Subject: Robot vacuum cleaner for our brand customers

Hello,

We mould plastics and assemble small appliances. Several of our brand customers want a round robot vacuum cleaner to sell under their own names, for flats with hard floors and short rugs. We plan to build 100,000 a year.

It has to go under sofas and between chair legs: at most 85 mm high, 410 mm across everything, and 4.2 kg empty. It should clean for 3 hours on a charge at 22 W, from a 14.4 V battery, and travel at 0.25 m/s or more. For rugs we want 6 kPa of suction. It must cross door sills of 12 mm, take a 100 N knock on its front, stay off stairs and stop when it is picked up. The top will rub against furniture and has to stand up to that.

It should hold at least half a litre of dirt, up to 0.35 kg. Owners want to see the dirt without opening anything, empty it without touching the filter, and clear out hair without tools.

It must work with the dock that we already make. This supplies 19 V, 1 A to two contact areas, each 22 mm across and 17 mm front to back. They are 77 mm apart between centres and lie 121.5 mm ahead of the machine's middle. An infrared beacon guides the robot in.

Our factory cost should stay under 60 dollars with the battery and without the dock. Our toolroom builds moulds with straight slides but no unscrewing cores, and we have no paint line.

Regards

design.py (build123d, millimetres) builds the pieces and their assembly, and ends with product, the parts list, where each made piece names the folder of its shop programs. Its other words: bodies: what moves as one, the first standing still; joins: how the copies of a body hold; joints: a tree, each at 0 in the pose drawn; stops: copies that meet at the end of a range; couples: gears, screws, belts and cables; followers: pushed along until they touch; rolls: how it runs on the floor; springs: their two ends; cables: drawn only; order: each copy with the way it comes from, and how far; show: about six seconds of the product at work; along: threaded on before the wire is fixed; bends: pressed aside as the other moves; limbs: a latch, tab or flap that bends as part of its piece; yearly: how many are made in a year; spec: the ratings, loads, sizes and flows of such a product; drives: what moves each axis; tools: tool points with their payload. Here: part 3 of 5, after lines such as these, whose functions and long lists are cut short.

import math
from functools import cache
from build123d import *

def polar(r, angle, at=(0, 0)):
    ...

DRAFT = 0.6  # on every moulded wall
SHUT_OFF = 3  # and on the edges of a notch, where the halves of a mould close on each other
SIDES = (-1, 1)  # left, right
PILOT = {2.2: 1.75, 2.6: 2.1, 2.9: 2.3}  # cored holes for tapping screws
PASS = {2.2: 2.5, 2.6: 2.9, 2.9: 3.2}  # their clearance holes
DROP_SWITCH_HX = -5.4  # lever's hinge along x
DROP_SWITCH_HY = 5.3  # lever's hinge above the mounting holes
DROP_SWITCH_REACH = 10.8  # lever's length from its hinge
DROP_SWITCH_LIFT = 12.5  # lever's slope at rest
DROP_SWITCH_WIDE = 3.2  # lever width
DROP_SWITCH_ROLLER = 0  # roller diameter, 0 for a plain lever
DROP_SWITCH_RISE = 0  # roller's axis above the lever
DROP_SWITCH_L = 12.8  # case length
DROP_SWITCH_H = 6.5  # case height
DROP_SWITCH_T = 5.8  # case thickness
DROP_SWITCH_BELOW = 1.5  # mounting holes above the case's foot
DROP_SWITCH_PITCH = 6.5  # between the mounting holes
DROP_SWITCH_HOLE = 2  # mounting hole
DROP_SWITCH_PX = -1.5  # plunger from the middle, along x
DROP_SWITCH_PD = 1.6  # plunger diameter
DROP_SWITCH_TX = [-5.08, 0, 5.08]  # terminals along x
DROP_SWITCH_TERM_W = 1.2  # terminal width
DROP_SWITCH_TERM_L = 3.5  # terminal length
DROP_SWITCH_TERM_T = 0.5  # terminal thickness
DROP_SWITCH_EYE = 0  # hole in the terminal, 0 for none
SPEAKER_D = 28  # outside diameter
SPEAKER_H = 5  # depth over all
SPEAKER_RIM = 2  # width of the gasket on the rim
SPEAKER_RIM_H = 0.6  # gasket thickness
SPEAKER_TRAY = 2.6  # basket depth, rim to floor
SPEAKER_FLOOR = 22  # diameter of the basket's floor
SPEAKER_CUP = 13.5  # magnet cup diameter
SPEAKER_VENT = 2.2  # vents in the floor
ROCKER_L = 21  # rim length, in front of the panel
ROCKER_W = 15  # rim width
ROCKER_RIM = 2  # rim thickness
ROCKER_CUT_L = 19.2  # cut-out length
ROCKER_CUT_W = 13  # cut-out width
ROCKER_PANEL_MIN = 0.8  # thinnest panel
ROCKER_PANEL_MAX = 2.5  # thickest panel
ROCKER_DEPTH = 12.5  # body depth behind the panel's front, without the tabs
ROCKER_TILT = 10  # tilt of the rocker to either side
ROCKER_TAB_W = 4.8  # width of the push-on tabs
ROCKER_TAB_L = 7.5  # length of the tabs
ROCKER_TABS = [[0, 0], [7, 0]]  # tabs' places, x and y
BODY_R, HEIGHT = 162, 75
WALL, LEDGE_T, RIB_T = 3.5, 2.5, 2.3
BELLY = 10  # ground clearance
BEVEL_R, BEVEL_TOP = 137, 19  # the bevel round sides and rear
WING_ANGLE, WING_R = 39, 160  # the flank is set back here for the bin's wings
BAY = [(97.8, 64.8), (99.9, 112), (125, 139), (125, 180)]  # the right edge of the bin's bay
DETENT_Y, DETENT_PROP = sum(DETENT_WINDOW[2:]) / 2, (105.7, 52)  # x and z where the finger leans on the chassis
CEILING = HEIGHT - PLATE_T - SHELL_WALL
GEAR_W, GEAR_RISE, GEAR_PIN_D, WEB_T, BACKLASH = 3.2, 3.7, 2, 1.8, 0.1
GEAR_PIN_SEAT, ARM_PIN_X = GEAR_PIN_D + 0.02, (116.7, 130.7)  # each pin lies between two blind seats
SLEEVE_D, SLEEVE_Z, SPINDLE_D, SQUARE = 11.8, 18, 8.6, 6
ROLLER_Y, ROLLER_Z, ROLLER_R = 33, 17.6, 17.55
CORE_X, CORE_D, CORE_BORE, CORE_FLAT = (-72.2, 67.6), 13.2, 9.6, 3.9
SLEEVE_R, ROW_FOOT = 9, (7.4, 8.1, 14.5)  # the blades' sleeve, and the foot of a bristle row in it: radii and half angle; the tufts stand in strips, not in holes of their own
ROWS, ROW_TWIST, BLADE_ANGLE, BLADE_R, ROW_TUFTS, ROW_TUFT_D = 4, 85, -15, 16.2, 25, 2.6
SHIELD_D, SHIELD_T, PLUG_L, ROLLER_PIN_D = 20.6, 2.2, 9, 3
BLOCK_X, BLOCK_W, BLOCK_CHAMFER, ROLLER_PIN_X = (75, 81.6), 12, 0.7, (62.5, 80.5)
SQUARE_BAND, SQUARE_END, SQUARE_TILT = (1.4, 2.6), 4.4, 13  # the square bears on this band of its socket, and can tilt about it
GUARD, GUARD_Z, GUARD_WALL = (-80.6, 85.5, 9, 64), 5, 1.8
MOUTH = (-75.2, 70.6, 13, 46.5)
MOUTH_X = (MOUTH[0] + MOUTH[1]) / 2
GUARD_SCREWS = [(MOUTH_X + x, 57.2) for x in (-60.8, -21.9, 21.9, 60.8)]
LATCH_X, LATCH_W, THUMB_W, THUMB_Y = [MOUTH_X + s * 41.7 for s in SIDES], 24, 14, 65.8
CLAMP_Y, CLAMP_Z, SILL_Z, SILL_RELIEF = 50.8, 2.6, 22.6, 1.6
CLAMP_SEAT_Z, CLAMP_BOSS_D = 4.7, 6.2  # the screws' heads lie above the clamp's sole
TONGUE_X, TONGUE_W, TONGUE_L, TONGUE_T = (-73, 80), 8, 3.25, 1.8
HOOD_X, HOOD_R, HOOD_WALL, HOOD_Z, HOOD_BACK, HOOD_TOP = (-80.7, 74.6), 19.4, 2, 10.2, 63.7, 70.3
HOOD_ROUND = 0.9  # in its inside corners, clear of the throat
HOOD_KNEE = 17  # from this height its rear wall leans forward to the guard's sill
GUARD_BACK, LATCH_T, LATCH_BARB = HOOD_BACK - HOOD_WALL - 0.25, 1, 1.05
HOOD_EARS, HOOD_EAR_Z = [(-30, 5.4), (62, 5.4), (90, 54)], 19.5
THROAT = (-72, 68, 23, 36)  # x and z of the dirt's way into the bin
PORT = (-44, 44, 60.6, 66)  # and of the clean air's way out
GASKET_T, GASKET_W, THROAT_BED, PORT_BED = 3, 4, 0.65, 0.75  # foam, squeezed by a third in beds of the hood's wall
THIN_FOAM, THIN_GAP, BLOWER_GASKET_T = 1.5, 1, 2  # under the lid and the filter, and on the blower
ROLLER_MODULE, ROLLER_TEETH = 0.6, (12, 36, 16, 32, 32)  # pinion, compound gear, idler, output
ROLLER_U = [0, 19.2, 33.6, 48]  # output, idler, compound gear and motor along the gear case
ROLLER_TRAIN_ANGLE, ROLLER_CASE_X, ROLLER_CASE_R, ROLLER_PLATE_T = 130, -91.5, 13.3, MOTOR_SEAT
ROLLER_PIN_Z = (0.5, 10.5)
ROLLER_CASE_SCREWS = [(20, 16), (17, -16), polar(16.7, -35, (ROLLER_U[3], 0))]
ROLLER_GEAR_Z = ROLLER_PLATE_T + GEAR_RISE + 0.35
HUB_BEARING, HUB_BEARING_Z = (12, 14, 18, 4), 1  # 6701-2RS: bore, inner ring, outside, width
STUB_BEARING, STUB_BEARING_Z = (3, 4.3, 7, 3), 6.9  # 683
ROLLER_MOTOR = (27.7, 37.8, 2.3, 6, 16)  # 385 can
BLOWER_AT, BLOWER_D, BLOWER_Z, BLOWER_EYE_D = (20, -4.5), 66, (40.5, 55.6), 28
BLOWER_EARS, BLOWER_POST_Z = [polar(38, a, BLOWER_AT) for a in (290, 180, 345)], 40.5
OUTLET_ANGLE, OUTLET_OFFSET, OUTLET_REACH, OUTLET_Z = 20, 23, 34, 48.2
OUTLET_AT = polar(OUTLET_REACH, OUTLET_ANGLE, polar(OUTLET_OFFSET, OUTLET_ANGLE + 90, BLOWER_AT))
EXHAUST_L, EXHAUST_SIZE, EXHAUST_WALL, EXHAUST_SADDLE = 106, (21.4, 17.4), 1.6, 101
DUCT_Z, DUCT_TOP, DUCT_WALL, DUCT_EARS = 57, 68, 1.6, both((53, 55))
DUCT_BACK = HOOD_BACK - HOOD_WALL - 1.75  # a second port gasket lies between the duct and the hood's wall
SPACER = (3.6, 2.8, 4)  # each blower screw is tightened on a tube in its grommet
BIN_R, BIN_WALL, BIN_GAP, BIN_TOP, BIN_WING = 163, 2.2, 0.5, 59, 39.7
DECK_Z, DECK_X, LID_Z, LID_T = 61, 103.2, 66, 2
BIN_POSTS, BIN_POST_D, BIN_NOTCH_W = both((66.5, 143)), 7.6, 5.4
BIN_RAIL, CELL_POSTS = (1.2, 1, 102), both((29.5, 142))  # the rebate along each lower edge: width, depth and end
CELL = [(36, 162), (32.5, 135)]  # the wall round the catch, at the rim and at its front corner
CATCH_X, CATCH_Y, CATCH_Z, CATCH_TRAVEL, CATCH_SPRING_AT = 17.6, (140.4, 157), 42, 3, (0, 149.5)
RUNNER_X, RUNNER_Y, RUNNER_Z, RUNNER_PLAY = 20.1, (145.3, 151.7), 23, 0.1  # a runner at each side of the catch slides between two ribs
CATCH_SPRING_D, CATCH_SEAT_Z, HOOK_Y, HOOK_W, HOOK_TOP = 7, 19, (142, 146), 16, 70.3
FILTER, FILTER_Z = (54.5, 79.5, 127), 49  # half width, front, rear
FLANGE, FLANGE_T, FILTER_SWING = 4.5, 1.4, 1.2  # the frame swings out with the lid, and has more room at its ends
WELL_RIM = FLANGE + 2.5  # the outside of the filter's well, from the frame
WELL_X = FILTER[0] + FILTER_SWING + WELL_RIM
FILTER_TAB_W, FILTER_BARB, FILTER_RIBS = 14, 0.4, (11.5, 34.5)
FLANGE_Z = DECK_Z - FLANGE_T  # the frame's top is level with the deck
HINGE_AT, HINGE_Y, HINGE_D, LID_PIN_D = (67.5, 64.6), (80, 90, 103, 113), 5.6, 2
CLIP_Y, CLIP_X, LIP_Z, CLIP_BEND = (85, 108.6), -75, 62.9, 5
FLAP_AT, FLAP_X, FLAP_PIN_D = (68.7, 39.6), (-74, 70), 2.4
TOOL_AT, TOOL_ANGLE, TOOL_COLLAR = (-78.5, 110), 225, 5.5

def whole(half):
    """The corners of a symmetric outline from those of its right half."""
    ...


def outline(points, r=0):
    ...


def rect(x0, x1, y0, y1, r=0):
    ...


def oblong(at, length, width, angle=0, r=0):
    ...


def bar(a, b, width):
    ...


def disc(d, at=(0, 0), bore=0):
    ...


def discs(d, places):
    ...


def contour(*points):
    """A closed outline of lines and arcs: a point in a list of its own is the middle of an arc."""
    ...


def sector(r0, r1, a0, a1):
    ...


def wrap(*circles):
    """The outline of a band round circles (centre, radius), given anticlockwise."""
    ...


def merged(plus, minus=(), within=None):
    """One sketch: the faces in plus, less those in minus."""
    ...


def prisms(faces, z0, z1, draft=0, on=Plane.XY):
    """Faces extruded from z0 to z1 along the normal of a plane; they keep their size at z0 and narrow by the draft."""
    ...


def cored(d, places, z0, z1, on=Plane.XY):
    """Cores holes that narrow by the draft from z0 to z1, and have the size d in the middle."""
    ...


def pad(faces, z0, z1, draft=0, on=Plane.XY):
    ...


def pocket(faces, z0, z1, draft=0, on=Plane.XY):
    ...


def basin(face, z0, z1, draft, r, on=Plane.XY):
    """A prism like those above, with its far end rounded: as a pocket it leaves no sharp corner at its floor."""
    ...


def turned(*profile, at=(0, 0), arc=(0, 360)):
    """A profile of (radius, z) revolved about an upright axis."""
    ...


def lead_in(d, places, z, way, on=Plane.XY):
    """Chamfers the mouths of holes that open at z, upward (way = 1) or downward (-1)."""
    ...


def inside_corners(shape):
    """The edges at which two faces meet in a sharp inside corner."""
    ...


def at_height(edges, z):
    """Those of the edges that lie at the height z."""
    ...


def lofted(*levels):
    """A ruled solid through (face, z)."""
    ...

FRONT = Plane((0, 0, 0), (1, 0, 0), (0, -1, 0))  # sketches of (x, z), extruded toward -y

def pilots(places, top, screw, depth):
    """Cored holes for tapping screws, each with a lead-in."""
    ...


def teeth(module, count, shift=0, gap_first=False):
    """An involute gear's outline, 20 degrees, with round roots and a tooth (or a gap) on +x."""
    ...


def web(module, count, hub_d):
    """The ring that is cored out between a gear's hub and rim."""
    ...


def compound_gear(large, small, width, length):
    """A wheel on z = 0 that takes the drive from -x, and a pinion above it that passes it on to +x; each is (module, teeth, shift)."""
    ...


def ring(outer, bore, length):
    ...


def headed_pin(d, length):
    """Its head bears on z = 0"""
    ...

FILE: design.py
# ---------------------------------------------------------------- switches and speaker, as sold


def make_drop_switch_case():
    top = DROP_SWITCH_H - DROP_SWITCH_BELOW
    with BuildPart() as case:
        with Locations((0, top - DROP_SWITCH_H / 2, DROP_SWITCH_T / 2)):
            Box(DROP_SWITCH_L, DROP_SWITCH_H, DROP_SWITCH_T)
        chamfer(case.edges().filter_by(Axis.Z), 0.4)
        with Locations((-DROP_SWITCH_PITCH / 2, 0, DROP_SWITCH_T / 2), (DROP_SWITCH_PITCH / 2, 0, DROP_SWITCH_T / 2)):
            Cylinder(DROP_SWITCH_HOLE / 2, DROP_SWITCH_T, mode=Mode.SUBTRACT)
        with Locations((DROP_SWITCH_PX, top - 1.4, DROP_SWITCH_T / 2)):
            Box(DROP_SWITCH_PD + 0.9, 2.8, DROP_SWITCH_PD + 0.1, mode=Mode.SUBTRACT)  # the plunger's guide
        with Locations((DROP_SWITCH_HX, DROP_SWITCH_HY, DROP_SWITCH_T / 2)):
            Cylinder(0.65, DROP_SWITCH_WIDE + 0.2, mode=Mode.SUBTRACT)  # groove for the lever's hinge
        with BuildSketch(Plane.XY.offset(DROP_SWITCH_T - 1.2)):
            with Locations((0, top - DROP_SWITCH_H / 2)):
                Rectangle(DROP_SWITCH_L, DROP_SWITCH_H)
                Rectangle(DROP_SWITCH_L - 0.4, DROP_SWITCH_H - 0.4, mode=Mode.SUBTRACT)
        extrude(amount=0.15, mode=Mode.SUBTRACT)  # joint of case and cover
    return case.part


def make_drop_switch_lever():
    under = (DROP_SWITCH_PX - DROP_SWITCH_HX) * math.tan(math.radians(DROP_SWITCH_LIFT)) + DROP_SWITCH_HY  # the lever's height over the plunger
    foot = DROP_SWITCH_H - DROP_SWITCH_BELOW - 1
    with BuildPart() as lever:
        with Locations(Location((DROP_SWITCH_HX, DROP_SWITCH_HY, DROP_SWITCH_T / 2), (0, 0, DROP_SWITCH_LIFT))):
            Cylinder(0.6, DROP_SWITCH_WIDE)  # rolled end, the hinge
            with Locations((DROP_SWITCH_REACH / 2, 0, 0)):
                Box(DROP_SWITCH_REACH, 0.3, DROP_SWITCH_WIDE)
            if DROP_SWITCH_ROLLER:
                with Locations((DROP_SWITCH_REACH, DROP_SWITCH_RISE / 2 + 0.3, DROP_SWITCH_WIDE / 2 - 0.15), (DROP_SWITCH_REACH, DROP_SWITCH_RISE / 2 + 0.3, 0.15 - DROP_SWITCH_WIDE / 2)):
                    Box(2, DROP_SWITCH_RISE + 0.9, 0.3)  # ears
                with Locations((DROP_SWITCH_REACH, DROP_SWITCH_RISE, 0)):
                    Cylinder(DROP_SWITCH_ROLLER / 2, DROP_SWITCH_WIDE - 0.6)
                    Cylinder(0.6, DROP_SWITCH_WIDE + 0.4)
        with Locations(Location((DROP_SWITCH_PX, (under - 0.1 + foot) / 2, DROP_SWITCH_T / 2), (90, 0, 0))):
            Cylinder(DROP_SWITCH_PD / 2, under - 0.1 - foot)  # the plunger, which follows the lever
    return lever.part


def make_drop_switch_terminals():
    with BuildPart() as tabs:
        with Locations(*[(x, -DROP_SWITCH_BELOW - DROP_SWITCH_TERM_L / 2, DROP_SWITCH_T / 2) for x in DROP_SWITCH_TX]):
            Box(DROP_SWITCH_TERM_T, DROP_SWITCH_TERM_L, DROP_SWITCH_TERM_W)
        if DROP_SWITCH_EYE:
            with Locations(*[Location((x, -DROP_SWITCH_BELOW - DROP_SWITCH_TERM_L + 2.2, DROP_SWITCH_T / 2), (0, 90, 0)) for x in DROP_SWITCH_TX]):
                Cylinder(DROP_SWITCH_EYE / 2, 2, mode=Mode.SUBTRACT)
    return tabs.part


def make_speaker_basket():
    a, b, g = SPEAKER_D / 2 - SPEAKER_RIM - 0.8, SPEAKER_FLOOR / 2, -SPEAKER_RIM_H
    with BuildPart() as basket:
        with BuildSketch(Plane.XZ):  # 0.5 mm sheet, pressed to a tray with a flat rim
            with BuildLine():
                Polyline((0, -SPEAKER_TRAY), (b, -SPEAKER_TRAY), (a, g), (SPEAKER_D / 2, g), (SPEAKER_D / 2, g - 0.5), (a + 0.5, g - 0.5), (b + 0.4, -SPEAKER_TRAY - 0.5), (0, -SPEAKER_TRAY - 0.5), close=True)
            make_face()
        revolve(axis=Axis.Z)
        with PolarLocations((SPEAKER_CUP + SPEAKER_FLOOR) / 4, 6):
            Cylinder(SPEAKER_VENT / 2, 100, mode=Mode.SUBTRACT)
        with Locations((0, 0, -SPEAKER_H)):
            Cylinder(SPEAKER_CUP / 2, SPEAKER_H - SPEAKER_TRAY, align=(Align.CENTER, Align.CENTER, Align.MIN))  # the magnet in its cup
        fillet(basket.edges().group_by(Axis.Z)[0], 0.5)
    return basket.part


def make_speaker_cone():
    a, g, c = SPEAKER_D / 2 - SPEAKER_RIM, -SPEAKER_RIM_H, SPEAKER_CUP * 0.36
    roll, low = 0.07 * SPEAKER_D, -SPEAKER_TRAY + 0.6
    with BuildPart() as cone:
        with BuildSketch(Plane.XZ):  # rim, roll, cone and dome: one curve drawn twice, 0.25 mm apart
            with BuildLine():
                for up in (0, 0.25):
                    Line((a - 0.02, g + up), (a - 0.8, g + up))
                    ThreePointArc((a - 0.8, g + up), (a - 0.8 - roll / 2, g + up + 0.1 * roll), (a - 0.8 - roll, g + up))
                    Line((a - 0.8 - roll, g + up), (c, low + up))
                    ThreePointArc((c, low + up), (c / 2, low + up + 0.19 * c), (0, low + up + 0.25 * c))
                Line((a - 0.02, g), (a - 0.02, g + 0.25))
                Line((0, low + 0.25 * c), (0, low + 0.25 * c + 0.25))
            make_face()
        revolve(axis=Axis.Z)
    return cone.part


def make_speaker_gasket():
    with BuildPart() as gasket:
        Cylinder(SPEAKER_D / 2, SPEAKER_RIM_H, align=(Align.CENTER, Align.CENTER, Align.MAX))
        Cylinder(SPEAKER_D / 2 - SPEAKER_RIM, SPEAKER_RIM_H, align=(Align.CENTER, Align.CENTER, Align.MAX), mode=Mode.SUBTRACT)
    return gasket.part


def make_speaker_terminals():
    wide = (SPEAKER_FLOOR - SPEAKER_CUP) / 2 - 0.6
    with BuildPart() as terminals:
        with Locations((0, -(SPEAKER_FLOOR + SPEAKER_CUP) / 4, -SPEAKER_TRAY - 0.5)):
            Box(SPEAKER_CUP * 0.38, wide, 0.6, align=(Align.CENTER, Align.CENTER, Align.MAX))
        with Locations((-SPEAKER_CUP * 0.1, -(SPEAKER_FLOOR + SPEAKER_CUP) / 4, -SPEAKER_TRAY - 1.1), (SPEAKER_CUP * 0.1, -(SPEAKER_FLOOR + SPEAKER_CUP) / 4, -SPEAKER_TRAY - 1.1)):
            Cylinder(min(wide, SPEAKER_CUP * 0.2) * 0.4, 0.2, align=(Align.CENTER, Align.CENTER, Align.MAX))  # solder
    return terminals.part


def make_rocker_housing():
    with BuildPart() as housing:
        with Locations((0, 0, ROCKER_RIM / 2)):
            Box(ROCKER_L, ROCKER_W, ROCKER_RIM)
        fillet(housing.edges().filter_by(Axis.Z), 1)
        chamfer(housing.faces().sort_by(Axis.Z)[-1].edges(), 0.5)
        with Locations((0, 0, -ROCKER_DEPTH / 2)):
            Box(ROCKER_CUT_L - 0.3, ROCKER_CUT_W - 0.3, ROCKER_DEPTH)
        with BuildSketch(Plane.XZ):  # snap wedges at both ends; their slopes take every panel thickness
            end = ROCKER_CUT_L / 2 - 0.2
            Polygon((end, -ROCKER_PANEL_MIN), (end + 0.75, -ROCKER_PANEL_MAX - 0.4), (end, -ROCKER_DEPTH * 0.65), align=None)
            mirror(about=Plane.YZ)
        extrude(amount=ROCKER_CUT_W * 0.22, both=True)
        with Locations((0, 0, -2.5 - ROCKER_L / 10)):  # well for the rocker
            Box(ROCKER_CUT_L - 2.3, ROCKER_CUT_W - 1.7, ROCKER_L, align=(Align.CENTER, Align.CENTER, Align.MIN), mode=Mode.SUBTRACT)
        with Locations(Location((0, 0, ROCKER_RIM / 2), (90, 0, 0))):
            Cylinder(0.65, ROCKER_CUT_W - 0.8, mode=Mode.SUBTRACT)  # the rocker's pivots snap in here
        with Locations(*[(x, y, -ROCKER_DEPTH - ROCKER_TAB_L / 2) for x, y in ROCKER_TABS]):
            Box(0.8, ROCKER_TAB_W, ROCKER_TAB_L)
        with Locations(*[Location((x, y, -ROCKER_DEPTH - ROCKER_TAB_L * 0.6), (0, 90, 0)) for x, y in ROCKER_TABS]):
            Cylinder(ROCKER_TAB_W / 7, 2, mode=Mode.SUBTRACT)
    return housing.part


def make_rocker_rocker():
    r, slope = ROCKER_CUT_L / 2 - 1.3, math.tan(math.radians(ROCKER_TILT))
    top = ROCKER_RIM / 2 + 0.3  # height of the V's bottom above the pivot
    with BuildPart() as level:
        with BuildSketch(Plane.XZ):
            Circle(r)
            Polygon((0, top), (r, top + r * slope), (r, -2), (-r, -2), (-r, top + r * slope), align=None, mode=Mode.INTERSECT)
        extrude(amount=ROCKER_CUT_W / 2 - 1, both=True)
        with Locations(Location((0, 0, 0), (90, 0, 0))):
            Cylinder(0.6, ROCKER_CUT_W - 0.9)
        with BuildSketch(Plane(Location((0.55 * r, 0, top + 0.55 * r * slope), (0, -ROCKER_TILT, 0)))):
            Rectangle(r * 0.4, 0.6)  # I: on
        extrude(amount=-0.2, mode=Mode.SUBTRACT)
        with BuildSketch(Plane(Location((-0.55 * r, 0, top + 0.55 * r * slope), (0, ROCKER_TILT, 0)))):
            Circle(r * 0.2)  # O: off
            Circle(r * 0.2 - 0.5, mode=Mode.SUBTRACT)
        extrude(amount=-0.2, mode=Mode.SUBTRACT)
    with BuildPart() as rocker:
        with Locations(Location((0, 0, ROCKER_RIM / 2), (0, -ROCKER_TILT, 0))):
            add(level.part)
    return rocker.part


# ---------------------------------------------------------------- roller: along z from its middle, a row lies evenly about +x


def roller_half():
    return (CORE_X[1] - CORE_X[0]) / 2


def keyed(d):
    """The core's bore has a flat that carries the torque."""
    return merged([disc(d)], within=rect(-d, CORE_FLAT - (CORE_BORE - d) / 2, -d, d))


def make_roller_core():
    half = roller_half()
    with BuildPart() as core:
        pad(disc(CORE_D), -half, half)
        for s in SIDES:
            pocket(keyed(CORE_BORE), s * half, s, DRAFT)
    return core.part


def vee(section, half):
    """A section twisted from the roller's middle out to both ends."""
    side = Solid.extrude_linear_with_rotation(section.rotate(Axis.Z, -ROW_TWIST / 2), (0, 0, 0), (0, 0, half), ROW_TWIST * half / roller_half())
    return [side, side.mirror(Plane.XY)]


def each_row(shapes, first=0):
    return [shape.rotate(Axis.Z, 360 / ROWS * (k + first)) for shape in shapes for k in range(ROWS)]


@cache
def make_roller_blade():
    """A soft sleeve, moulded over the core, with four blades and an undercut slot for each bristle row."""
    (r0, r1, angle), half, r = ROW_FOOT, roller_half(), SLEEVE_R
    slot = merged([sector(r0, r1 + 0.05, -angle - 0.5, angle + 0.5), rect(r1 - 0.3, r + 0.5, -ROW_TUFT_D / 2 - 0.1, ROW_TUFT_D / 2 + 0.1)])[0]
    with BuildPart() as sleeve:
        pad(disc(2 * r, bore=CORE_D), -half, half)
        add(each_row(vee(outline([(r - 0.6, -1.3), (BLADE_R, -0.5), (BLADE_R, 0.5), (r - 0.6, 1.3)]), half - 0.2), 0.5))
        add(each_row(vee(slot, half + 0.5)), mode=Mode.SUBTRACT)
    return sleeve.part


@cache
def make_bristle_row():
    (r0, r1, angle), half = ROW_FOOT, roller_half()
    with BuildPart() as row:
        add(vee(sector(r0, r1, -angle, angle), half - 0.2))
        for k in range(ROW_TUFTS):
            share = 2 * k / (ROW_TUFTS - 1) - 1
            way, r = polar(1, ROW_TWIST * (abs(share) * (half - 2) / half - 0.5)), (r0 + r1) / 2
            add(Solid.make_cylinder(ROW_TUFT_D / 2, ROLLER_R - r - 0.05, Plane((r * way[0], r * way[1], share * (half - 2)), z_dir=(*way, 0))))
    return row.part


def end_cap():
    """A plug below z = 0 and a hair shield above it, which shuts the slots of the bristle rows."""
    with BuildPart() as cap:
        pad(keyed(CORE_BORE + 0.09), 0, -PLUG_L, DRAFT)
        pad(disc(SHIELD_D), 0, SHIELD_T)
    return cap.part


def make_drive_cap():
    """The end of its square is tapered, so that the roller can be tilted out of its socket."""
    mouth = CORE_X[0] - HOOD_X[0]
    neck, band, square = mouth - HOOD_WALL - 0.3, mouth + SQUARE_BAND[1], oblong((0, 0), SQUARE, SQUARE, 0, 1)
    with BuildPart() as cap:
        add(end_cap())
        pad(disc(9), SHIELD_T, neck, DRAFT)
        pad(square, neck, band, DRAFT)
        pad(oblong((0, 0), SQUARE - 0.1, SQUARE - 0.1, 0, 0.95), band, mouth + SQUARE_END, SQUARE_TILT)
        pocket(disc(4.6), -PLUG_L, neck - 2, DRAFT)
        pocket(disc(2), neck - 2, band - 1, DRAFT)
    return cap.part


def make_idle_cap():
    seat, end = ROLLER_PIN_X[0] - CORE_X[1], BLOCK_X[0] - CORE_X[1] - 0.3
    with BuildPart() as cap:
        add(end_cap())
        pad(disc(6.4), SHIELD_T, end, DRAFT)
        pocket(disc(4.6), -PLUG_L, seat - 1.2, DRAFT)
        pocket(disc(ROLLER_PIN_D - 0.09), seat, 0)
        pocket(disc(ROLLER_PIN_D - 0.09), 0, end, -DRAFT)
        lead_in(ROLLER_PIN_D, [(0, 0)], end, 1)
    return cap.part


def make_roller_pin():
    """Its head keeps the bearing block on the roller."""
    return headed_pin(ROLLER_PIN_D, ROLLER_PIN_X[1] - ROLLER_PIN_X[0])


def make_bearing_block():
    long, seat = BLOCK_X[1] - BLOCK_X[0], ROLLER_PIN_X[1] - BLOCK_X[0] - 0.2
    with BuildPart() as block:
        pad(oblong((0, 0), BLOCK_W, BLOCK_W, 0, 1), long, 0, DRAFT)
        chamfer(at_height(block.edges(), 0) + at_height(block.edges(), long), BLOCK_CHAMFER)
        pocket(merged([oblong((0, 0), BLOCK_W - 2.8, BLOCK_W - 2.8)], [disc(6.6)]), 0, seat - 1, DRAFT)
        pocket(disc(ROLLER_PIN_D + 0.08), 0, long)
        pocket(disc(ROLLER_PIN_D + 1.8), seat, long)
        lead_in(ROLLER_PIN_D + 0.08, [(0, 0)], seat, 1)
    return block.part


# ---------------------------------------------------------------- roller drive: x from the roller to the motor, z from the hood's wall outward


def roller_case_outline(t):
    waist = ((ROLLER_U[2], 0), ROLLER_CASE_R + 0.4 - t)
    return wrap(((0, 0), ROLLER_CASE_R - t), waist, ((ROLLER_U[3], 0), 12.4 - t), waist)


def roller_case_lugs():
    roots = [*((u, 0.8 * v) for u, v in ROLLER_CASE_SCREWS[:2]), polar(11.5, -35, (ROLLER_U[3], 0))]
    return merged([*discs(5.6, ROLLER_CASE_SCREWS), *(bar(p, root, 3.2) for p, root in zip(ROLLER_CASE_SCREWS, roots))])


def roller_motor_screws():
    return [(ROLLER_U[3], s * ROLLER_MOTOR[4] / 2) for s in SIDES]


def make_roller_gear_plate():
    _, idler, compound, motor = ((u, 0) for u in ROLLER_U)
    (_, inner, outer, width), hub = HUB_BEARING, ROLLER_PLATE_T + 0.15
    with BuildPart() as plate:
        pad(merged([roller_case_outline(0), *roller_case_lugs()]), 0, ROLLER_PLATE_T)
        pad(discs(4.8, (idler, compound)), ROLLER_PLATE_T, hub)
        pad(disc(outer + 3), ROLLER_PLATE_T, HUB_BEARING_Z + width, DRAFT)
        pocket(disc(outer - 0.03), HUB_BEARING_Z, HUB_BEARING_Z + width)  # the seat of the ball bearing, pressed
        pocket([disc(inner + 0.6), disc(10.1, motor), *discs(2.8, roller_motor_screws()), *discs(PASS[2.6], ROLLER_CASE_SCREWS)], -1, 10)
        pocket(discs(GEAR_PIN_SEAT, (idler, compound)), *ROLLER_PIN_Z)
        lead_in(outer, [(0, 0)], HUB_BEARING_Z + width, 1)
        lead_in(GEAR_PIN_SEAT, (idler, compound), hub, 1)
    return plate.part


def make_roller_gear_case():
    top = HOOD_X[0] - ROLLER_CASE_X
    with BuildPart() as case:
        pad(roller_case_outline(0), ROLLER_PLATE_T, top, DRAFT)
        chamfer(case.edges().group_by(Axis.Z)[-1], 0.8)
        pad(roller_case_lugs(), ROLLER_PLATE_T, top - 2.6, DRAFT)
        pocket(discs(5.3, ROLLER_CASE_SCREWS[:2]), top - 2.6, top, -DRAFT)
        cored(PASS[2.6], ROLLER_CASE_SCREWS[:2], top - 2.6, ROLLER_PLATE_T)
        cored(PILOT[2.6], ROLLER_CASE_SCREWS[2:], top - 2.6, ROLLER_PLATE_T)
        add(basin(roller_case_outline(1.6), ROLLER_PLATE_T, top - 1.6, DRAFT, 0.8), mode=Mode.SUBTRACT)
        pins = [(u, 0) for u in ROLLER_U[1:3]]
        outer, seat = STUB_BEARING[2], STUB_BEARING_Z + STUB_BEARING[3]
        pad([*discs(4.4, pins), disc(outer)], top, top + 0.3)
        pad(discs(4.4, pins), top - 1.6, top - 1.8)
        pad(disc(outer + 2.4), top - 1, STUB_BEARING_Z + 0.1, DRAFT)
        pocket(disc(outer + 0.02), STUB_BEARING_Z, seat)  # the stub's ball bearing slides in
        pocket(disc(outer - 1.4), seat, seat + 0.3)  # and its inner ring runs clear
        pocket(discs(GEAR_PIN_SEAT, pins), 0, ROLLER_PIN_Z[1] + 0.05)
        lead_in(GEAR_PIN_SEAT, pins, top - 1.8, -1)
        lead_in(outer, [(0, 0)], STUB_BEARING_Z + 0.1, -1)
    return case.part


def make_roller_gear():
    return compound_gear((ROLLER_MODULE, ROLLER_TEETH[1], 0), (ROLLER_MODULE, ROLLER_TEETH[2], 0), GEAR_W, GEAR_W + GEAR_RISE + 0.1)


def make_roller_idler():
    """Its hub reaches down to the plate, and runs greased on its pin."""
    hub = ROLLER_PLATE_T + 0.3 - ROLLER_GEAR_Z
    with BuildPart() as gear:
        pad(teeth(ROLLER_MODULE, ROLLER_TEETH[3], gap_first=True), 0, GEAR_W + 0.1)
        pocket(web(ROLLER_MODULE, ROLLER_TEETH[3], 5.4), 0, GEAR_W - 1.8, DRAFT)
        pad(disc(5.4), 0, hub, DRAFT)
        pocket(disc(GEAR_PIN_D + 0.08), hub, GEAR_W + 1)
    return gear.part


def make_roller_socket():
    """The output gear, between two ball bearings; its hub takes the roller's square, and is flared for it to tilt."""
    level, top, floor = ROLLER_GEAR_Z, ROLLER_GEAR_Z + GEAR_W + 0.1, STUB_BEARING_Z - 0.3
    square = oblong((0, 0), SQUARE + 0.25, SQUARE + 0.25, 0, 1)
    with BuildPart() as gear:
        pad(teeth(ROLLER_MODULE, ROLLER_TEETH[4]), level, top)
        pocket(disc(STUB_BEARING[2] + 3.2), top, floor, DRAFT)
        pad(disc(HUB_BEARING[1] - 0.4), level, HUB_BEARING_Z + HUB_BEARING[3])
        pad(disc(HUB_BEARING[0] + 0.02), level, HUB_BEARING_Z)
        pad(disc(HUB_BEARING[0] + 0.02), HUB_BEARING_Z, 0, 15)
        pad(disc(STUB_BEARING[1] - 0.1), floor, STUB_BEARING_Z)
        pad(disc(STUB_BEARING[0] + 0.02), floor, STUB_BEARING_Z + STUB_BEARING[3] - 0.3)
        pocket(square, SQUARE_BAND[0], SQUARE_END + 0.4, DRAFT)
        pocket(square, SQUARE_BAND[0], 0, -SQUARE_TILT)
    return gear.part


def roller_case_point(u, v):
    """(y, z) of a point of the gear case."""
    return polar(v, ROLLER_TRAIN_ANGLE - 90, polar(u, ROLLER_TRAIN_ANGLE, (ROLLER_Y, ROLLER_Z)))


# ---------------------------------------------------------------- roller hood and guard


def hood_body(t, rounded=0, lip=0):
    """A lip brings the throat forward to the guard's sill, so that no dirt falls between them; the sill swings clear below it."""
    r, back = HOOD_R + HOOD_WALL - t, HOOD_BACK - t
    lean = [(back - 0.1, HOOD_KNEE), (back - lip, SILL_Z)] if lip else []
    section = contour((ROLLER_Y - r - 0.1, HOOD_Z - t), (back, HOOD_Z - t), *lean, (back - lip - 0.15 * t, ROLLER_Z + r), (ROLLER_Y, ROLLER_Z + r), [polar(r, 135, (ROLLER_Y, ROLLER_Z))], (ROLLER_Y - r, ROLLER_Z + 0.3))
    with BuildPart() as body:
        pad(section, HOOD_X[0] + t, HOOD_X[1], on=Plane.YZ)
        add(prisms(rect(HOOD_X[0] - 5 if t == 0 else HOOD_X[0] + t, HOOD_X[1] - t, 0, 80), HOOD_Z - t, 50, DRAFT), mode=Mode.INTERSECT)
        if rounded:
            flanks, foot, roof = body.faces().filter_by(Axis.X, tolerance=1), body.faces().sort_by(Axis.Z)[0], body.faces().sort_by(Axis.Z)[-1]
            fillet({*flanks.edges(), roof.edges().sort_by(Axis.Y)[-1]} - {*foot.edges()}, rounded)
    return body.part


def block_room(t, rounded=0):
    room = prisms(rect(BLOCK_X[0] - 0.2 - t, BLOCK_X[1] + 0.2 + t, ROLLER_Y - BLOCK_W / 2 - 0.1 - t, ROLLER_Y + BLOCK_W / 2 + 0.1 + t), ROLLER_Z + BLOCK_W / 2 + t, HOOD_Z - 1 + t / HOOD_WALL, -DRAFT)[0]
    return room.fillet(rounded, room.edges() - room.faces().sort_by(Axis.Z)[0].edges()) if rounded else room


def journal_slot(width, x0, x1):
    r = width / 2
    return prisms(contour((ROLLER_Y - r - 0.12, HOOD_Z - 1), (ROLLER_Y + r + 0.12, HOOD_Z - 1), (ROLLER_Y + r, ROLLER_Z), [(ROLLER_Y, ROLLER_Z + r)], (ROLLER_Y - r, ROLLER_Z)), x0, x1, on=Plane.YZ)[0]


def tongue_notch():
    """The guard's left tongue swings through the hood's front wall."""
    return prisms(oblong((TONGUE_X[0], ROLLER_Y - HOOD_R - HOOD_WALL / 2), TONGUE_W + 1.4, HOOD_WALL + 2), HOOD_Z - 0.1, BELLY + WALL + 2.6, SHUT_OFF)[0]


def hood_windows():
    """Dirt throat, clean air port and a window for each barb of the guard's latches."""
    barbs = [rect(x + s * THUMB_W / 2, x + s * (LATCH_W / 2 + 0.5), HOOD_Z + 2, HOOD_Z + 5.4) for x in LATCH_X for s in SIDES]
    x0, x1, z0, z1 = PORT
    port = merged([rect(x0, x1, z0, z1, 1)], [oblong((x / 3, z0), 2, 20) for x in (x0, x1)])  # two bars tie the wall's top edge
    return [rect(*THROAT, 2), *port, *barbs]


def gasket_beds():
    w = GASKET_W + 0.2
    beds = [(rect(x0 - w, x1 + w, z0 - w, z1 + w + rise, 3), depth) for (x0, x1, z0, z1), depth, rise in ((THROAT, THROAT_BED, 0), (PORT, PORT_BED, 4))]
    return [prisms(face, -HOOD_BACK - 1, depth - HOOD_BACK, on=FRONT)[0] for face, depth in beds]

@cache
def make_roller_hood():
    roof, inner = ROLLER_Z + HOOD_R + HOOD_WALL, HOOD_BACK - HOOD_WALL
    bosses = [roller_case_point(*p) for p in ROLLER_CASE_SCREWS[:2]]
    with BuildPart() as hood:
        add([hood_body(0), block_room(HOOD_WALL)])
        pad(outline([(inner - 0.3, HOOD_Z), (HOOD_BACK, HOOD_Z), (HOOD_BACK, HOOD_TOP), (inner + 0.3, HOOD_TOP)]), HOOD_X[0], GUARD[1], on=Plane.YZ)  # the bin seals against this wall
        pad(discs(5.6, DUCT_EARS), DUCT_Z, roof - 1, -DRAFT)
        pad([rect(x - 0.7, x + 0.7, 44, inner + 0.5) for x in (-70, -20, 20)], DUCT_Z - 8, roof - 1, -DRAFT)
        fillet(inside_corners(hood).filter_by_position(Axis.Y, ROLLER_Y + BLOCK_W - 2, HOOD_BACK).filter_by_position(Axis.Z, HOOD_Z + 1, HOOD_TOP), HOOD_ROUND)
        pocket([rect(s * (PORT[1] + 6), s * BODY_R, inner - 1, HOOD_BACK + 1) for s in SIDES], CEILING - 0.2, HEIGHT)
        (y0, z0), (y1, z1) = bosses
        pad([contour((y0 - 2.9, roof - 1), (y0 + 2.9, roof - 1), (y0 + 2.8, z0), [(y0, z0 + 2.8)], (y0 - 2.8, z0)),
             contour((y1 - 2.9, HOOD_EAR_Z - 2), (y1 + 3, HOOD_EAR_Z - 2), (y1 + 3, z1 + 2.8), (y1, z1 + 2.8), [polar(2.8, 135, (y1, z1))], (y1 - 2.8, z1))], HOOD_X[0], HOOD_X[0] + 9, on=Plane.YZ)
        walls = [(HOOD_EARS[0][0], 13), (HOOD_EARS[1][0], 13), (HOOD_X[1] - 1, HOOD_EARS[2][1])]
        pad(merged([*discs(6.4, HOOD_EARS), *(bar(p, q, 6.3) for p, q in zip(HOOD_EARS, walls))]), HOOD_EAR_Z, HOOD_EAR_Z + 2)
        corners = inside_corners(hood.part)
        housing = corners.filter_by(lambda edge: edge.length > BLOCK_W and (edge @ 0.5).X > HOOD_X[1] - 1)
        fillet(housing + at_height(corners, HOOD_EAR_Z) + at_height(corners, HOOD_EAR_Z + 2), HOOD_ROUND)
        add([hood_body(HOOD_WALL, HOOD_ROUND, SILL_RELIEF), block_room(0, HOOD_ROUND), journal_slot(12, HOOD_X[0] - 1, HOOD_X[0] + 3), journal_slot(7, HOOD_X[1] - 3, BLOCK_X[0]), tongue_notch()], mode=Mode.SUBTRACT)
        pocket(oblong((BLOCK_X[1], ROLLER_Y), 1.2, BLOCK_W - 3.6), ROLLER_Z + BLOCK_W / 2 - 1.8, HOOD_Z - 1, -DRAFT)  # clears the stub of the block's gate
        add([
            *gasket_beds(), *prisms(hood_windows(), -HOOD_BACK - 1, SILL_RELIEF + 1 - inner, on=FRONT), *prisms(discs(PASS[2.6], HOOD_EARS), HOOD_EAR_Z, HOOD_EAR_Z + 3),
            *prisms(discs(PILOT[2.6], bosses), HOOD_X[0] - 1, HOOD_X[0] + 8.2, on=Plane.YZ), *pilots(DUCT_EARS, DUCT_Z, 2.6, 17),
        ], mode=Mode.SUBTRACT)
    return hood.part


def gasket(opening):
    x0, x1, z0, z1 = opening
    with BuildPart() as foam:
        pad(merged([rect(x0 - GASKET_W, x1 + GASKET_W, z0 - GASKET_W, z1 + GASKET_W, 3)], [rect(x0, x1, z0, z1, 1)]), 0, GASKET_T)
    return foam.part


def make_throat_gasket():
    return gasket(THROAT)


def make_port_gasket():
    return gasket(PORT)


def guard_body(t):
    x0, x1, y0, y1 = GUARD
    level = lambda k, front: rect(x0 + t + k, x1 - t - k, y0 + t + front, y1 - t - k, 2.4 - t - k / 4)
    return lofted((level(1.6, 9), GUARD_Z + t), (level(0, 0), GUARD_Z + 3.4 + t * 0.6), (level(0, 0), BELLY + t))


def ramp_section(t=0):
    """Under the ramp that leads the dirt up to the bin, t below its top. Its back leans, so that it swings clear of the hood."""
    back = [(GUARD_BACK + t, SILL_Z - t)] if t else [(GUARD_BACK, HOOD_Z + 2.1), (GUARD_BACK - SILL_RELIEF, SILL_Z)]
    return outline([(MOUTH[3] + 1.1 * t, GUARD_Z), (GUARD_BACK + t, GUARD_Z), *back, (55.2 + 0.6 * t, SILL_Z - t)])


def drafted(section, plan, draft):
    """A section of the guard within a plan whose sides have draft."""
    with BuildPart() as part:
        pad(plan, GUARD_Z, SILL_Z, draft)
        add(prisms(section, GUARD[0], GUARD[1], on=Plane.YZ), mode=Mode.INTERSECT)
    return part.part


def latch_section(barb):
    y, knee, root = GUARD_BACK, HOOD_Z + 2.1, GUARD_BACK - SILL_RELIEF
    hook = [(y + LATCH_BARB, knee), (y + LATCH_BARB, knee + 0.5), (y - 0.5, knee + 0.5 * (SILL_Z - knee) / SILL_RELIEF)] if barb else []
    return outline([(y - LATCH_T - 0.1, GUARD_Z), (y - 0.1, GUARD_Z), (y, knee), *hook, (root, SILL_Z), (root - LATCH_T - 0.2, SILL_Z), (y - LATCH_T - 0.2, knee)])


def tongue_section():
    y, z = GUARD[2], BELLY + WALL + 0.1
    return outline([(y, BELLY - 1), (y + GUARD_WALL, BELLY - 1), (y + GUARD_WALL - 0.1, z + TONGUE_T), (y - TONGUE_L + 0.8, z + TONGUE_T), (y - TONGUE_L, z + 1), (y - TONGUE_L, z), (y - 0.05, z)])


@cache
def make_roller_guard():
    x0, x1, y0, y1 = MOUTH
    with BuildPart() as guard:
        add(guard_body(0))
        add(guard_body(GUARD_WALL), mode=Mode.SUBTRACT)
        pocket(rect(x0, x1, y0, GUARD[3] + 1), GUARD_Z - 1, BELLY + 1)
        # the ramp, hollow from below, with ribs that clamp the scraper
        add(drafted(ramp_section(), rect(x0 - 1.6, x1 + 1.6, y0, GUARD_BACK), DRAFT))
        add(drafted(ramp_section(GUARD_WALL), rect(x0, x1, y0, GUARD[3]), DRAFT), mode=Mode.SUBTRACT)
        add(drafted(ramp_section(GUARD_WALL / 2), [rect(x - 0.55, x + 0.55, y1, 57) for x in (*(p[0] for p in GUARD_SCREWS), MOUTH_X)], -DRAFT))
        pocket(rect(x0, x1, CLAMP_Y + 1.7, CLAMP_Y + 3.3), GUARD_Z - 1, GUARD_Z + 1.4)
        pad(discs(4.3, GUARD_SCREWS), GUARD_Z, SILL_Z - 1, -DRAFT)
        pocket(discs(CLAMP_BOSS_D + 0.4, GUARD_SCREWS), GUARD_Z - 1, CLAMP_SEAT_Z + 1.2)
        cored(PILOT[2.2] - 0.08, GUARD_SCREWS, CLAMP_SEAT_Z + 1.2, SILL_Z - 2)
        add(drafted(latch_section(True), [rect(x + s * (THUMB_W / 2 + 0.5), x + s * LATCH_W / 2, y1, GUARD[3]) for x in LATCH_X for s in SIDES], -DRAFT))
        for x in LATCH_X:
            pad(latch_section(False), x - THUMB_W / 2 - 0.6, x + THUMB_W / 2 + 0.6, on=Plane.YZ)
        pad([rect(x - THUMB_W / 2, x + THUMB_W / 2, GUARD_BACK - 0.9, THUMB_Y, 0.8) for x in LATCH_X], GUARD_Z, GUARD_Z + 2)
        for x in TONGUE_X:
            pad(tongue_section(), x - TONGUE_W / 2, x + TONGUE_W / 2, on=Plane.YZ)
        pad(oblong((sum(BLOCK_X) / 2, ROLLER_Y), 1.6, BLOCK_W + 0.2), GUARD_Z + 1, ROLLER_Z - BLOCK_W / 2 - 0.05, DRAFT)  # holds the bearing block up and locates the guard in the hood
    return guard.part


def make_scraper_clamp():
    x0, x1 = MOUTH[0] + 0.2, MOUTH[1] - 0.2
    y1 = GUARD[3]
    with BuildPart() as strip:
        pad(outline([(CLAMP_Y, CLAMP_Z + 0.5), (CLAMP_Y + 1.2, CLAMP_Z), (y1 - 5, CLAMP_Z), (y1, GUARD_Z - 0.6), (y1, GUARD_Z + 1.4), (y1 - 2.2, GUARD_Z + 1.4), (y1 - 2.2, GUARD_Z), (CLAMP_Y + 3.4, GUARD_Z), (CLAMP_Y + 3.4, GUARD_Z - 0.9), (CLAMP_Y, GUARD_Z - 0.9)]), x0, x1, on=Plane.YZ)
        pocket([rect(x - LATCH_W / 2 - 1.3, x + LATCH_W / 2 + 1.3, 58.6, y1 + 2, 1) for x in LATCH_X], 0, BELLY)
        pad(discs(CLAMP_BOSS_D, GUARD_SCREWS), GUARD_Z - 0.5, CLAMP_SEAT_Z + 1.2)
        pocket(discs(4.5, GUARD_SCREWS), 0, CLAMP_SEAT_Z)
        pocket([disc(6, (x, y + 2)) for x, y in GUARD_SCREWS], 0, CLAMP_Z + 0.9)  # a scallop behind each screw
        pocket(discs(PASS[2.2], GUARD_SCREWS), 0, BELLY)
    return strip.part


def scraper_section():
    """The lip, with a bead along its back that lies in notches of the guard's ribs."""
    y = MOUTH[3]
    return [(y + 0.2, 0.6), (y + 1, 0.6), (y + 3, GUARD_Z - 1.1), (CLAMP_Y + 3.2, GUARD_Z - 1.1), (CLAMP_Y + 3.2, GUARD_Z + 1.3), (CLAMP_Y + 1.8, GUARD_Z + 1.3), (CLAMP_Y + 1.8, GUARD_Z), (y + 2, GUARD_Z)]


def make_scraper():
    with BuildPart() as lip:
        pad(outline(scraper_section()), MOUTH[0] + 0.3, MOUTH[1] - 0.3, on=Plane.YZ)
    return lip.part


# ---------------------------------------------------------------- blower and ducts


def outlet_plane():
    """At the blower's outlet: z runs along the exhaust duct, y is up."""
    return Plane((*OUTLET_AT, OUTLET_Z), (*polar(1, OUTLET_ANGLE + 90), 0), (*polar(1, OUTLET_ANGLE), 0))


def make_blower():
    z0, z1 = BLOWER_Z
    wide, high = (size - 2 * EXHAUST_WALL - 0.2 for size in EXHAUST_SIZE)
    with BuildPart() as volute:
        pad(disc(BLOWER_D, BLOWER_AT), z0, z1)
        fillet(volute.edges().filter_by(GeomType.CIRCLE), 2)
        pad(oblong((0, 0), wide + 2, z1 - z0, 0, 2), -OUTLET_REACH, 0, on=outlet_plane())
        pad(oblong((0, 0), wide, high, 0, 1), 0, 4, on=outlet_plane())
        pad(disc(26, BLOWER_AT), z0, z0 - 14)  # brushless motor with its driver
        pad(disc(BLOWER_EYE_D + 2, BLOWER_AT), z1, z1 + 1)
        pad(merged([*discs(9.4, BLOWER_EARS), *(bar(p, BLOWER_AT, 9.3) for p in BLOWER_EARS)], discs(5, BLOWER_EARS)), BLOWER_POST_Z + 1.5, BLOWER_POST_Z + 3)
        pocket(disc(BLOWER_D - 3, BLOWER_AT), z0 + 1.5, z1 - 1.5)
        pocket(oblong((0, 0), wide - 2, high - 2.2), -OUTLET_REACH, 5, on=outlet_plane())
        pocket(disc(BLOWER_EYE_D, BLOWER_AT), z1 - 2, z1 + 2)
        pocket(disc(3.05, BLOWER_AT), z0 - 12, z0 + 2)
    return volute.part


def make_impeller():
    z0, z1 = BLOWER_Z
    with BuildPart() as impeller:
        pad(disc(3), z0 - 12, z0 + 6)
        pad(disc(50), z0 + 2.2, z0 + 3.4)
        pad([bar(polar(12, 40 * k), polar(24.4, 40 * k + 35), 0.9) for k in range(9)], z0 + 3.4, z1 - 3.4)
        pad(disc(50, bore=BLOWER_EYE_D), z1 - 3.4, z1 - 2.4)
    return impeller.part


def make_grommet():
    with BuildPart() as grommet:
        add(turned((SPACER[0] / 2, 0), (3.8, 0), (3.8, 1.5), (2.5, 1.5), (2.5, 3), (3.8, 3), (3.8, 4.5), (SPACER[0] / 2, 4.5)))
    return grommet.part


def make_blower_gasket():
    return ring(BLOWER_EYE_D + 11, BLOWER_EYE_D + 2.4, BLOWER_GASKET_T)


def duct_outline(t):
    """Wide at the bin's port, round over the blower."""
    back, r = DUCT_BACK, BLOWER_EYE_D / 2 + 6 - t
    x = PORT[1] + DUCT_WALL + 0.4 - t
    return contour((-x, back + t), (-x, back - 10 + t / 2), polar(r, 212, BLOWER_AT), [polar(r, 280, BLOWER_AT)], polar(r, 355, BLOWER_AT), (x, back - 10), (x, back + t))


def make_intake_duct():
    with BuildPart() as duct:
        pad(duct_outline(0), DUCT_Z, DUCT_TOP - DUCT_WALL, DRAFT)
        pad(merged([*discs(6.4, DUCT_EARS), bar(*DUCT_EARS, 6.3)], discs(PASS[2.6], DUCT_EARS)), DUCT_Z, DUCT_Z + DUCT_WALL)
        channel = duct_outline(DUCT_WALL - 0.1)
        add(basin(channel.fillet_2d(1.2, channel.vertices()), DUCT_TOP, DUCT_Z + DUCT_WALL, DRAFT, 0.9), mode=Mode.SUBTRACT)
        pocket(disc(BLOWER_EYE_D + 2, BLOWER_AT), DUCT_Z, DUCT_TOP)
    return duct.part


def make_intake_cover():
    with BuildPart() as cover:
        pad(duct_outline(0), DUCT_TOP - DUCT_WALL, DUCT_TOP)
        pad(merged([duct_outline(DUCT_WALL + 0.1)], [duct_outline(DUCT_WALL + 1.3), rect(-60, 60, DUCT_BACK - 4, 80)]), DUCT_TOP - DUCT_WALL, DUCT_TOP - DUCT_WALL - 1.2)  # locates it for welding
    return cover.part


def make_exhaust_duct():
    wide, high = EXHAUST_SIZE
    with BuildPart() as duct:
        pad(oblong((0, 0), wide, high, 0, 2.4), 0, EXHAUST_L, DRAFT)
        pocket(oblong((0, 0), wide - 2 * EXHAUST_WALL, high - 2 * EXHAUST_WALL, 0, 1.2), 0, EXHAUST_L, DRAFT)
    return duct.part


# ---------------------------------------------------------------- dust bin


def bin_outline(t, wings=False):
    """The bin's plan at the floor, t inside its outer face."""
    (x0, y0), (x1, y1), (x2, y2) = BAY[:3]
    gap = BIN_GAP + t
    plan = outline(whole([(x0 - gap, y0 + gap), (x1 - gap, y1 + 0.4 * gap), (x2 - gap, y2 + 0.4 * gap), (x2, 180)]))
    body = merged([disc(2 * (BIN_R - 0.5 - t))], within=plan)
    return merged([*body, sector(WING_R + 0.9, BIN_R - 0.5, BIN_WING, 180 - BIN_WING)]) if wings else body


def cell_outline(t):
    """The cell that keeps the dirt from the catch."""
    (x0, y0), (x1, y1) = CELL
    return contour((-x0 + t, y0 + 3), (-x1 + t, y1 + 4), (-x1 + t + 3, y1 + t), [(0, y1 + 2.6 + t)], (x1 - t - 3, y1 + t), (x1 - t, y1 + 4), (x0 - t, y0 + 3))


def bin_floor(t):
    slope = (BEVEL_TOP - BELLY) / (BODY_R - BEVEL_R)
    return turned((0, 0), (BIN_R + 4, 0), (BIN_R + 4, BELLY + (BIN_R + 4 - BEVEL_R) * slope + t), (BEVEL_R, BELLY + t), (0, BELLY + t), arc=(-90, 270))


def flap_cheeks():
    return [(FLAP_X[0] - 2.5, FLAP_X[0] - 0.5), (FLAP_X[1] + 0.5, FLAP_X[1] + 2.5)]


def post_outline(width):
    """A U that opens outward, round each post in the rear wall."""
    return [wrap((p, width / 2), ((p[0] * 1.06, p[1] * 1.06), width / 2 + 0.4)) for p in BIN_POSTS]


def catch_window():
    """The thumb reaches the catch through this notch in the rear wall"""
    return prisms(rect(-15.4, 15.4, CATCH_Y[1] + 1, BIN_R + 2), CATCH_Z - CATCH_TRAVEL, BIN_TOP + 1, -SHUT_OFF)


@cache
def make_bin():
    front, (fy, fz) = BAY[0][1] + BIN_GAP, FLAP_AT
    side, (y0, y1), rib = RUNNER_X + 0.15, RUNNER_Y, 0.65 + RUNNER_PLAY
    with BuildPart() as floor:
        add(bin_floor(BIN_WALL))
        fillet(floor.edges().filter_by(GeomType.CIRCLE).sort_by(SortBy.RADIUS)[0], 10)
    with BuildPart() as room:
        pad(bin_outline(BIN_WALL), BELLY, BIN_TOP + 1, -DRAFT)
        add(floor.part, mode=Mode.SUBTRACT)
        pocket(merged([cell_outline(0)], [cell_outline(1.4)]), BIN_TOP + 1, BELLY, -DRAFT)
        pocket([rect(s * side, s * (side + 1.3), CELL[1][1] + 2, BIN_R + 2) for s in SIDES], BIN_TOP + 1, BELLY, -DRAFT)  # guides of the catch
        pocket(post_outline(BIN_POST_D), BIN_TOP + 1, BELLY, -DRAFT)
    rooms = [solid.fillet(BIN_WALL / 2, solid.edges().filter_by_position(Axis.Z, 0, BIN_TOP)) for solid in room.solids()]
    with BuildPart() as fittings:
        pad([rect(s * (CATCH_X + 0.3), s * (side + 0.5), y - 0.65, y + 0.65) for s in SIDES for y in (y0 - rib, y1 + rib)], BIN_TOP, BELLY + 1, -DRAFT)
        pad(merged([*discs(3.4, CELL_POSTS), *(rect(math.copysign(side + 1, x), x * 1.1, y - 1.4, y - 0.2) for x, y in CELL_POSTS)]), CATCH_SEAT_Z + 2, BELLY + 1, -DRAFT)
        pad(disc(CATCH_SPRING_D + 4, CATCH_SPRING_AT), CATCH_SEAT_Z + 5, BELLY + 1, -DRAFT)
        pad([rect(a + 0.3, b - 0.3, front + 1, fy + 4) for a, b in flap_cheeks()], fz + 2.4, BELLY + 1, -DRAFT)
        add(prisms(bin_outline(1), BELLY, BIN_TOP + 1), mode=Mode.INTERSECT)
    with BuildPart() as body:
        pad(bin_outline(0, wings=True), BELLY, BIN_TOP, -DRAFT)
        fillet(inside_corners(body), BIN_WALL / 2)
        add(rooms, mode=Mode.SUBTRACT)
        add(fittings.part)
        add(bin_floor(0), mode=Mode.SUBTRACT)
        add([
            *prisms(post_outline(BIN_NOTCH_W), BELLY, BIN_TOP - 4.4, DRAFT), *prisms(discs(4, BIN_POSTS), BIN_TOP - 3, BIN_TOP + 1),
            *prisms(merged([rect(-BODY_R, BODY_R, front - 1, BIN_RAIL[2])], [*bin_outline(BIN_RAIL[0]), rect(-90, 90, front - 2, front + 3)]), BELLY - 1, BELLY + BIN_RAIL[1]),
            *prisms(disc(CATCH_SPRING_D + 0.5, CATCH_SPRING_AT), CATCH_SEAT_Z, CATCH_SEAT_Z + 6, -DRAFT), *prisms(disc(5.4, CATCH_SPRING_AT), CATCH_SEAT_Z - 2, BELLY, -DRAFT),
            *catch_window(),
            *prisms([rect(a - 1, b + 1, fy - FLAP_PIN_D / 2 - 0.12, fy + FLAP_PIN_D / 2 + 0.12) for a, b in flap_cheeks()], fz - FLAP_PIN_D / 2 - 0.05, fz + 3, -DRAFT),
            *prisms(rect(*THROAT, 2), -front - BIN_WALL - 0.1, 1 - front, on=FRONT),
        ], mode=Mode.SUBTRACT)
    return body.part


def filter_outline(t, swing=0):
    half, y0, y1 = FILTER
    return rect(-half - swing - t, half + swing + t, y0 - t, y1 + t, min(3.5 + t, 4.5))


def well_outline(t):
    return filter_outline(t, FILTER_SWING)


def at_filter_ends(section):
    """A section of (outward, z), in the middle of the filter's front and rear edge"""
    return prisms([outline([(y + s * u, z) for u, z in section]) for s, y in zip(SIDES, FILTER[1:])], -FILTER_TAB_W / 2, FILTER_TAB_W / 2, on=Plane.YZ)


def tool_finger(s):
    """Section of one of the two fingers that snap through the cleaning tool"""
    barb = DECK_Z + TOOL_COLLAR + 0.1
    return outline([(TOOL_AT[1] + s * u, z) for u, z in ((1.2, DECK_Z), (2.5, DECK_Z), (2.5, barb), (3.05, barb), (3.05, barb + 0.3), (2.45, barb + 1.4), (1.35, barb + 1.4))])


@cache
def make_bin_deck():
    front, (hy0, hy1, hy2, hy3) = BAY[0][1] + BIN_GAP - 0.5, HINGE_Y
    dy, ledge, rim = DETENT_Y, FLANGE_Z - THIN_GAP, LID_Z - THIN_GAP
    edge = [(DECK_X - 2, front), (DECK_X, front + 10), (DECK_X, dy - 3), (DECK_X - 0.7, dy), (DECK_X, dy + 3), (DECK_X, 113), (130, 141), (130, 180)]
    with BuildPart() as deck:
        pad(merged([disc(2 * BIN_R)], within=outline(whole(edge))), BIN_TOP, DECK_Z)
        pad(sector(BIN_R - 2.1, BIN_R - 0.15, 57, 123), DECK_Z, LID_Z + LID_T, DRAFT)
        fillet(inside_corners(deck).filter_by(GeomType.CIRCLE).sort_by(SortBy.RADIUS)[0], (DECK_Z - BIN_TOP) / 2)
        # the well, through which the bin is emptied, its ledge for the filter, and the clean air's channel
        pad(well_outline(WELL_RIM), DECK_Z, rim, DRAFT)
        pad(well_outline(WELL_RIM), BIN_TOP, ledge - 1.6, 45)
        pad(merged([rect(-PORT[1] - 2, PORT[1] + 2, front + 0.05, FILTER[1] - FLANGE - 1), rect(-PORT[1] - 6, PORT[1] + 6, front + 0.05, front + 2)]), DECK_Z, rim, DRAFT)
        pad(rect(CLIP_X - 6, -WELL_X - 1, CLIP_Y[0] - 1, CLIP_Y[1], 8), BIN_TOP, BIN_TOP - 0.6)  # a boss under the finger's place at the clip
        add(basin(well_outline(FLANGE + 0.6), LID_Z + 1, ledge, DRAFT, 0.8), mode=Mode.SUBTRACT)
        pocket(well_outline(0.4), ledge - 2, ledge)
        pocket(rect(PORT[0], PORT[1], front - 1, FILTER[1]), DECK_Z, LID_Z + 1, -DRAFT)
        # the lid's hinge and the lip for its clip
        x, z = HINGE_AT
        r = HINGE_D / 2
        pad(contour((x - r - 0.06, DECK_Z), (x + r + 0.06, DECK_Z), (x + r, z), [(x, z + r)], (x - r, z)), -hy1, -hy2, on=FRONT)
        pocket(disc(LID_PIN_D - 0.01, HINGE_AT), -hy0, -hy3, on=FRONT)
        pad(outline([(1.3 - WELL_X, LIP_Z), (-WELL_X - 1.2, LIP_Z), (-WELL_X - 1.2, LIP_Z + 0.6), (0.1 - WELL_X, LIP_Z + 2), (1.3 - WELL_X, LIP_Z + 2)]), -CLIP_Y[0], -CLIP_Y[0] - 7, on=FRONT)
        pad([tool_finger(s) for s in SIDES], TOOL_AT[0] - 3, TOOL_AT[0] + 3, on=Plane.YZ)
        # pins that locate it for welding, fingers that keep the flap in, and the hook's slot
        pad(discs(3.9, BIN_POSTS), BIN_TOP, BIN_TOP - 2.6)
        pad([rect(a + 0.3, b - 0.3, FLAP_AT[0] - 1.1, FLAP_AT[0] + 1.1) for a, b in flap_cheeks()], FLAP_AT[1] + FLAP_PIN_D / 2 + 0.15, BIN_TOP, -DRAFT)
        pocket(rect(-HOOK_W / 2 - 0.4, HOOK_W / 2 + 0.4, HOOK_Y[0] - 0.3, HOOK_Y[1] + 0.3), BIN_TOP, DECK_Z)
    return deck.part


def make_bin_lid():
    """The filter hangs under it and swings up with it, so that the open well empties the bin."""
    front, half, (hy0, hy1, hy2, hy3) = BAY[0][1] + BIN_GAP - 0.45, WELL_X, HINGE_Y
    (x, z), r, top = HINGE_AT, HINGE_D / 2, LID_Z + LID_T
    with BuildPart() as lid:
        pad(merged([well_outline(WELL_RIM), rect(-PORT[1] - 6, PORT[1] + 6, front, FILTER[1])]), LID_Z, top)
        knuckle = contour((half - 1, top), (half - 1, LID_Z), (x - r - 0.02, LID_Z), (x - r, z), [(x, z - r)], (x + r, z), [polar(r, 45, HINGE_AT)], (x + 0.4, z + r - 0.03), (x - 1, top))
        pad(knuckle, -hy0, 0.25 - hy1, on=FRONT)
        pad(knuckle, -hy2 - 0.25, -hy3, on=FRONT)
        pocket(disc(LID_PIN_D + 0.1, HINGE_AT), 1 - hy0, -hy3 - 1, on=FRONT)
        # the clip: a tongue along the lid's edge, with a barb and a wing for the finger
        y0, y1 = CLIP_Y
        pad(rect(-half - 3.3, 1 - half, y1 - 3, y1 + 5), LID_Z, top)
        pad(merged([rect(-half - 3.3, -half - 1.6, y0, y1), rect(-half - 3.3, -half - 0.5, y1 - 3, y1 + 5)]), LID_Z, DECK_Z + 0.5, DRAFT)
        pad(rect(-half - 3.3, -half - 1.6, y0, y1), LID_Z, top)
        pad(outline([(-half - 2, y0), (CLIP_X + 5, y0), (CLIP_X, y0 + 6), (CLIP_X, y0 + 12), (-half - 2, y0 + 12)], 0.3), LID_Z + 0.5, top)
        pad(outline([(-half - 2, DECK_Z + 0.5), (-half - 1.6, DECK_Z + 0.5), (-half - 0.45, LIP_Z - 0.4), (-half - 0.45, LIP_Z), (-half - 2, LIP_Z)]), -y0 - 0.5, -y0 - 6.5, on=FRONT)
        # ribs press the frame on its gasket and keep the HEPA filter in it; the air leaves between those in front
        _, y0, y1 = FILTER
        ring = merged([filter_outline(0.7)], [filter_outline(-0.6), *(rect(s * FILTER_TAB_W / 2, s * (PORT[1] + 2), y0 - 1, y0 + 1) for s in SIDES)])
        pad(ring, LID_Z, DECK_Z, DRAFT)
        pad([rect(u - 0.65, u + 0.65, *ys) for k in FILTER_RIBS for u in (-k, k) for ys in ((y0 - FLANGE, y0 + 5), (y1 - 5, y1))], LID_Z, DECK_Z, DRAFT)
        barb = 0.8 + FILTER_BARB
        add(at_filter_ends([(0.3, DECK_Z + 1.9), (0.7, DECK_Z + 1.9), (barb, DECK_Z + 3), (barb, DECK_Z + 3.35), (0.7, DECK_Z + 3.75), (0.3, DECK_Z + 3.75)]))
    return lid.part


def make_lid_pin():
    return headed_pin(LID_PIN_D, HINGE_Y[3] - HINGE_Y[0])


def make_lid_gasket():
    """It follows the filter's well and both sides of the clean air's channel"""
    (_, y0, y1), front = FILTER, BAY[0][1] + BIN_GAP - 0.45
    x, y, rear, side, w = WELL_X, y0 - WELL_RIM, y1 + WELL_RIM, PORT[1] + 2, GASKET_W
    with BuildPart() as foam:
        pad(outline(whole([(x, rear), (x, y), (side, y), (side, front), (side - w, front), (side - w, y + w), (x - w, y + w), (x - w, rear - w)]), 1.5), 0, THIN_FOAM)
    return foam.part


def make_filter_gasket():
    with BuildPart() as foam:
        pad(merged([well_outline(FLANGE - 0.3)], [well_outline(0.8)]), 0, THIN_FOAM)
    return foam.part
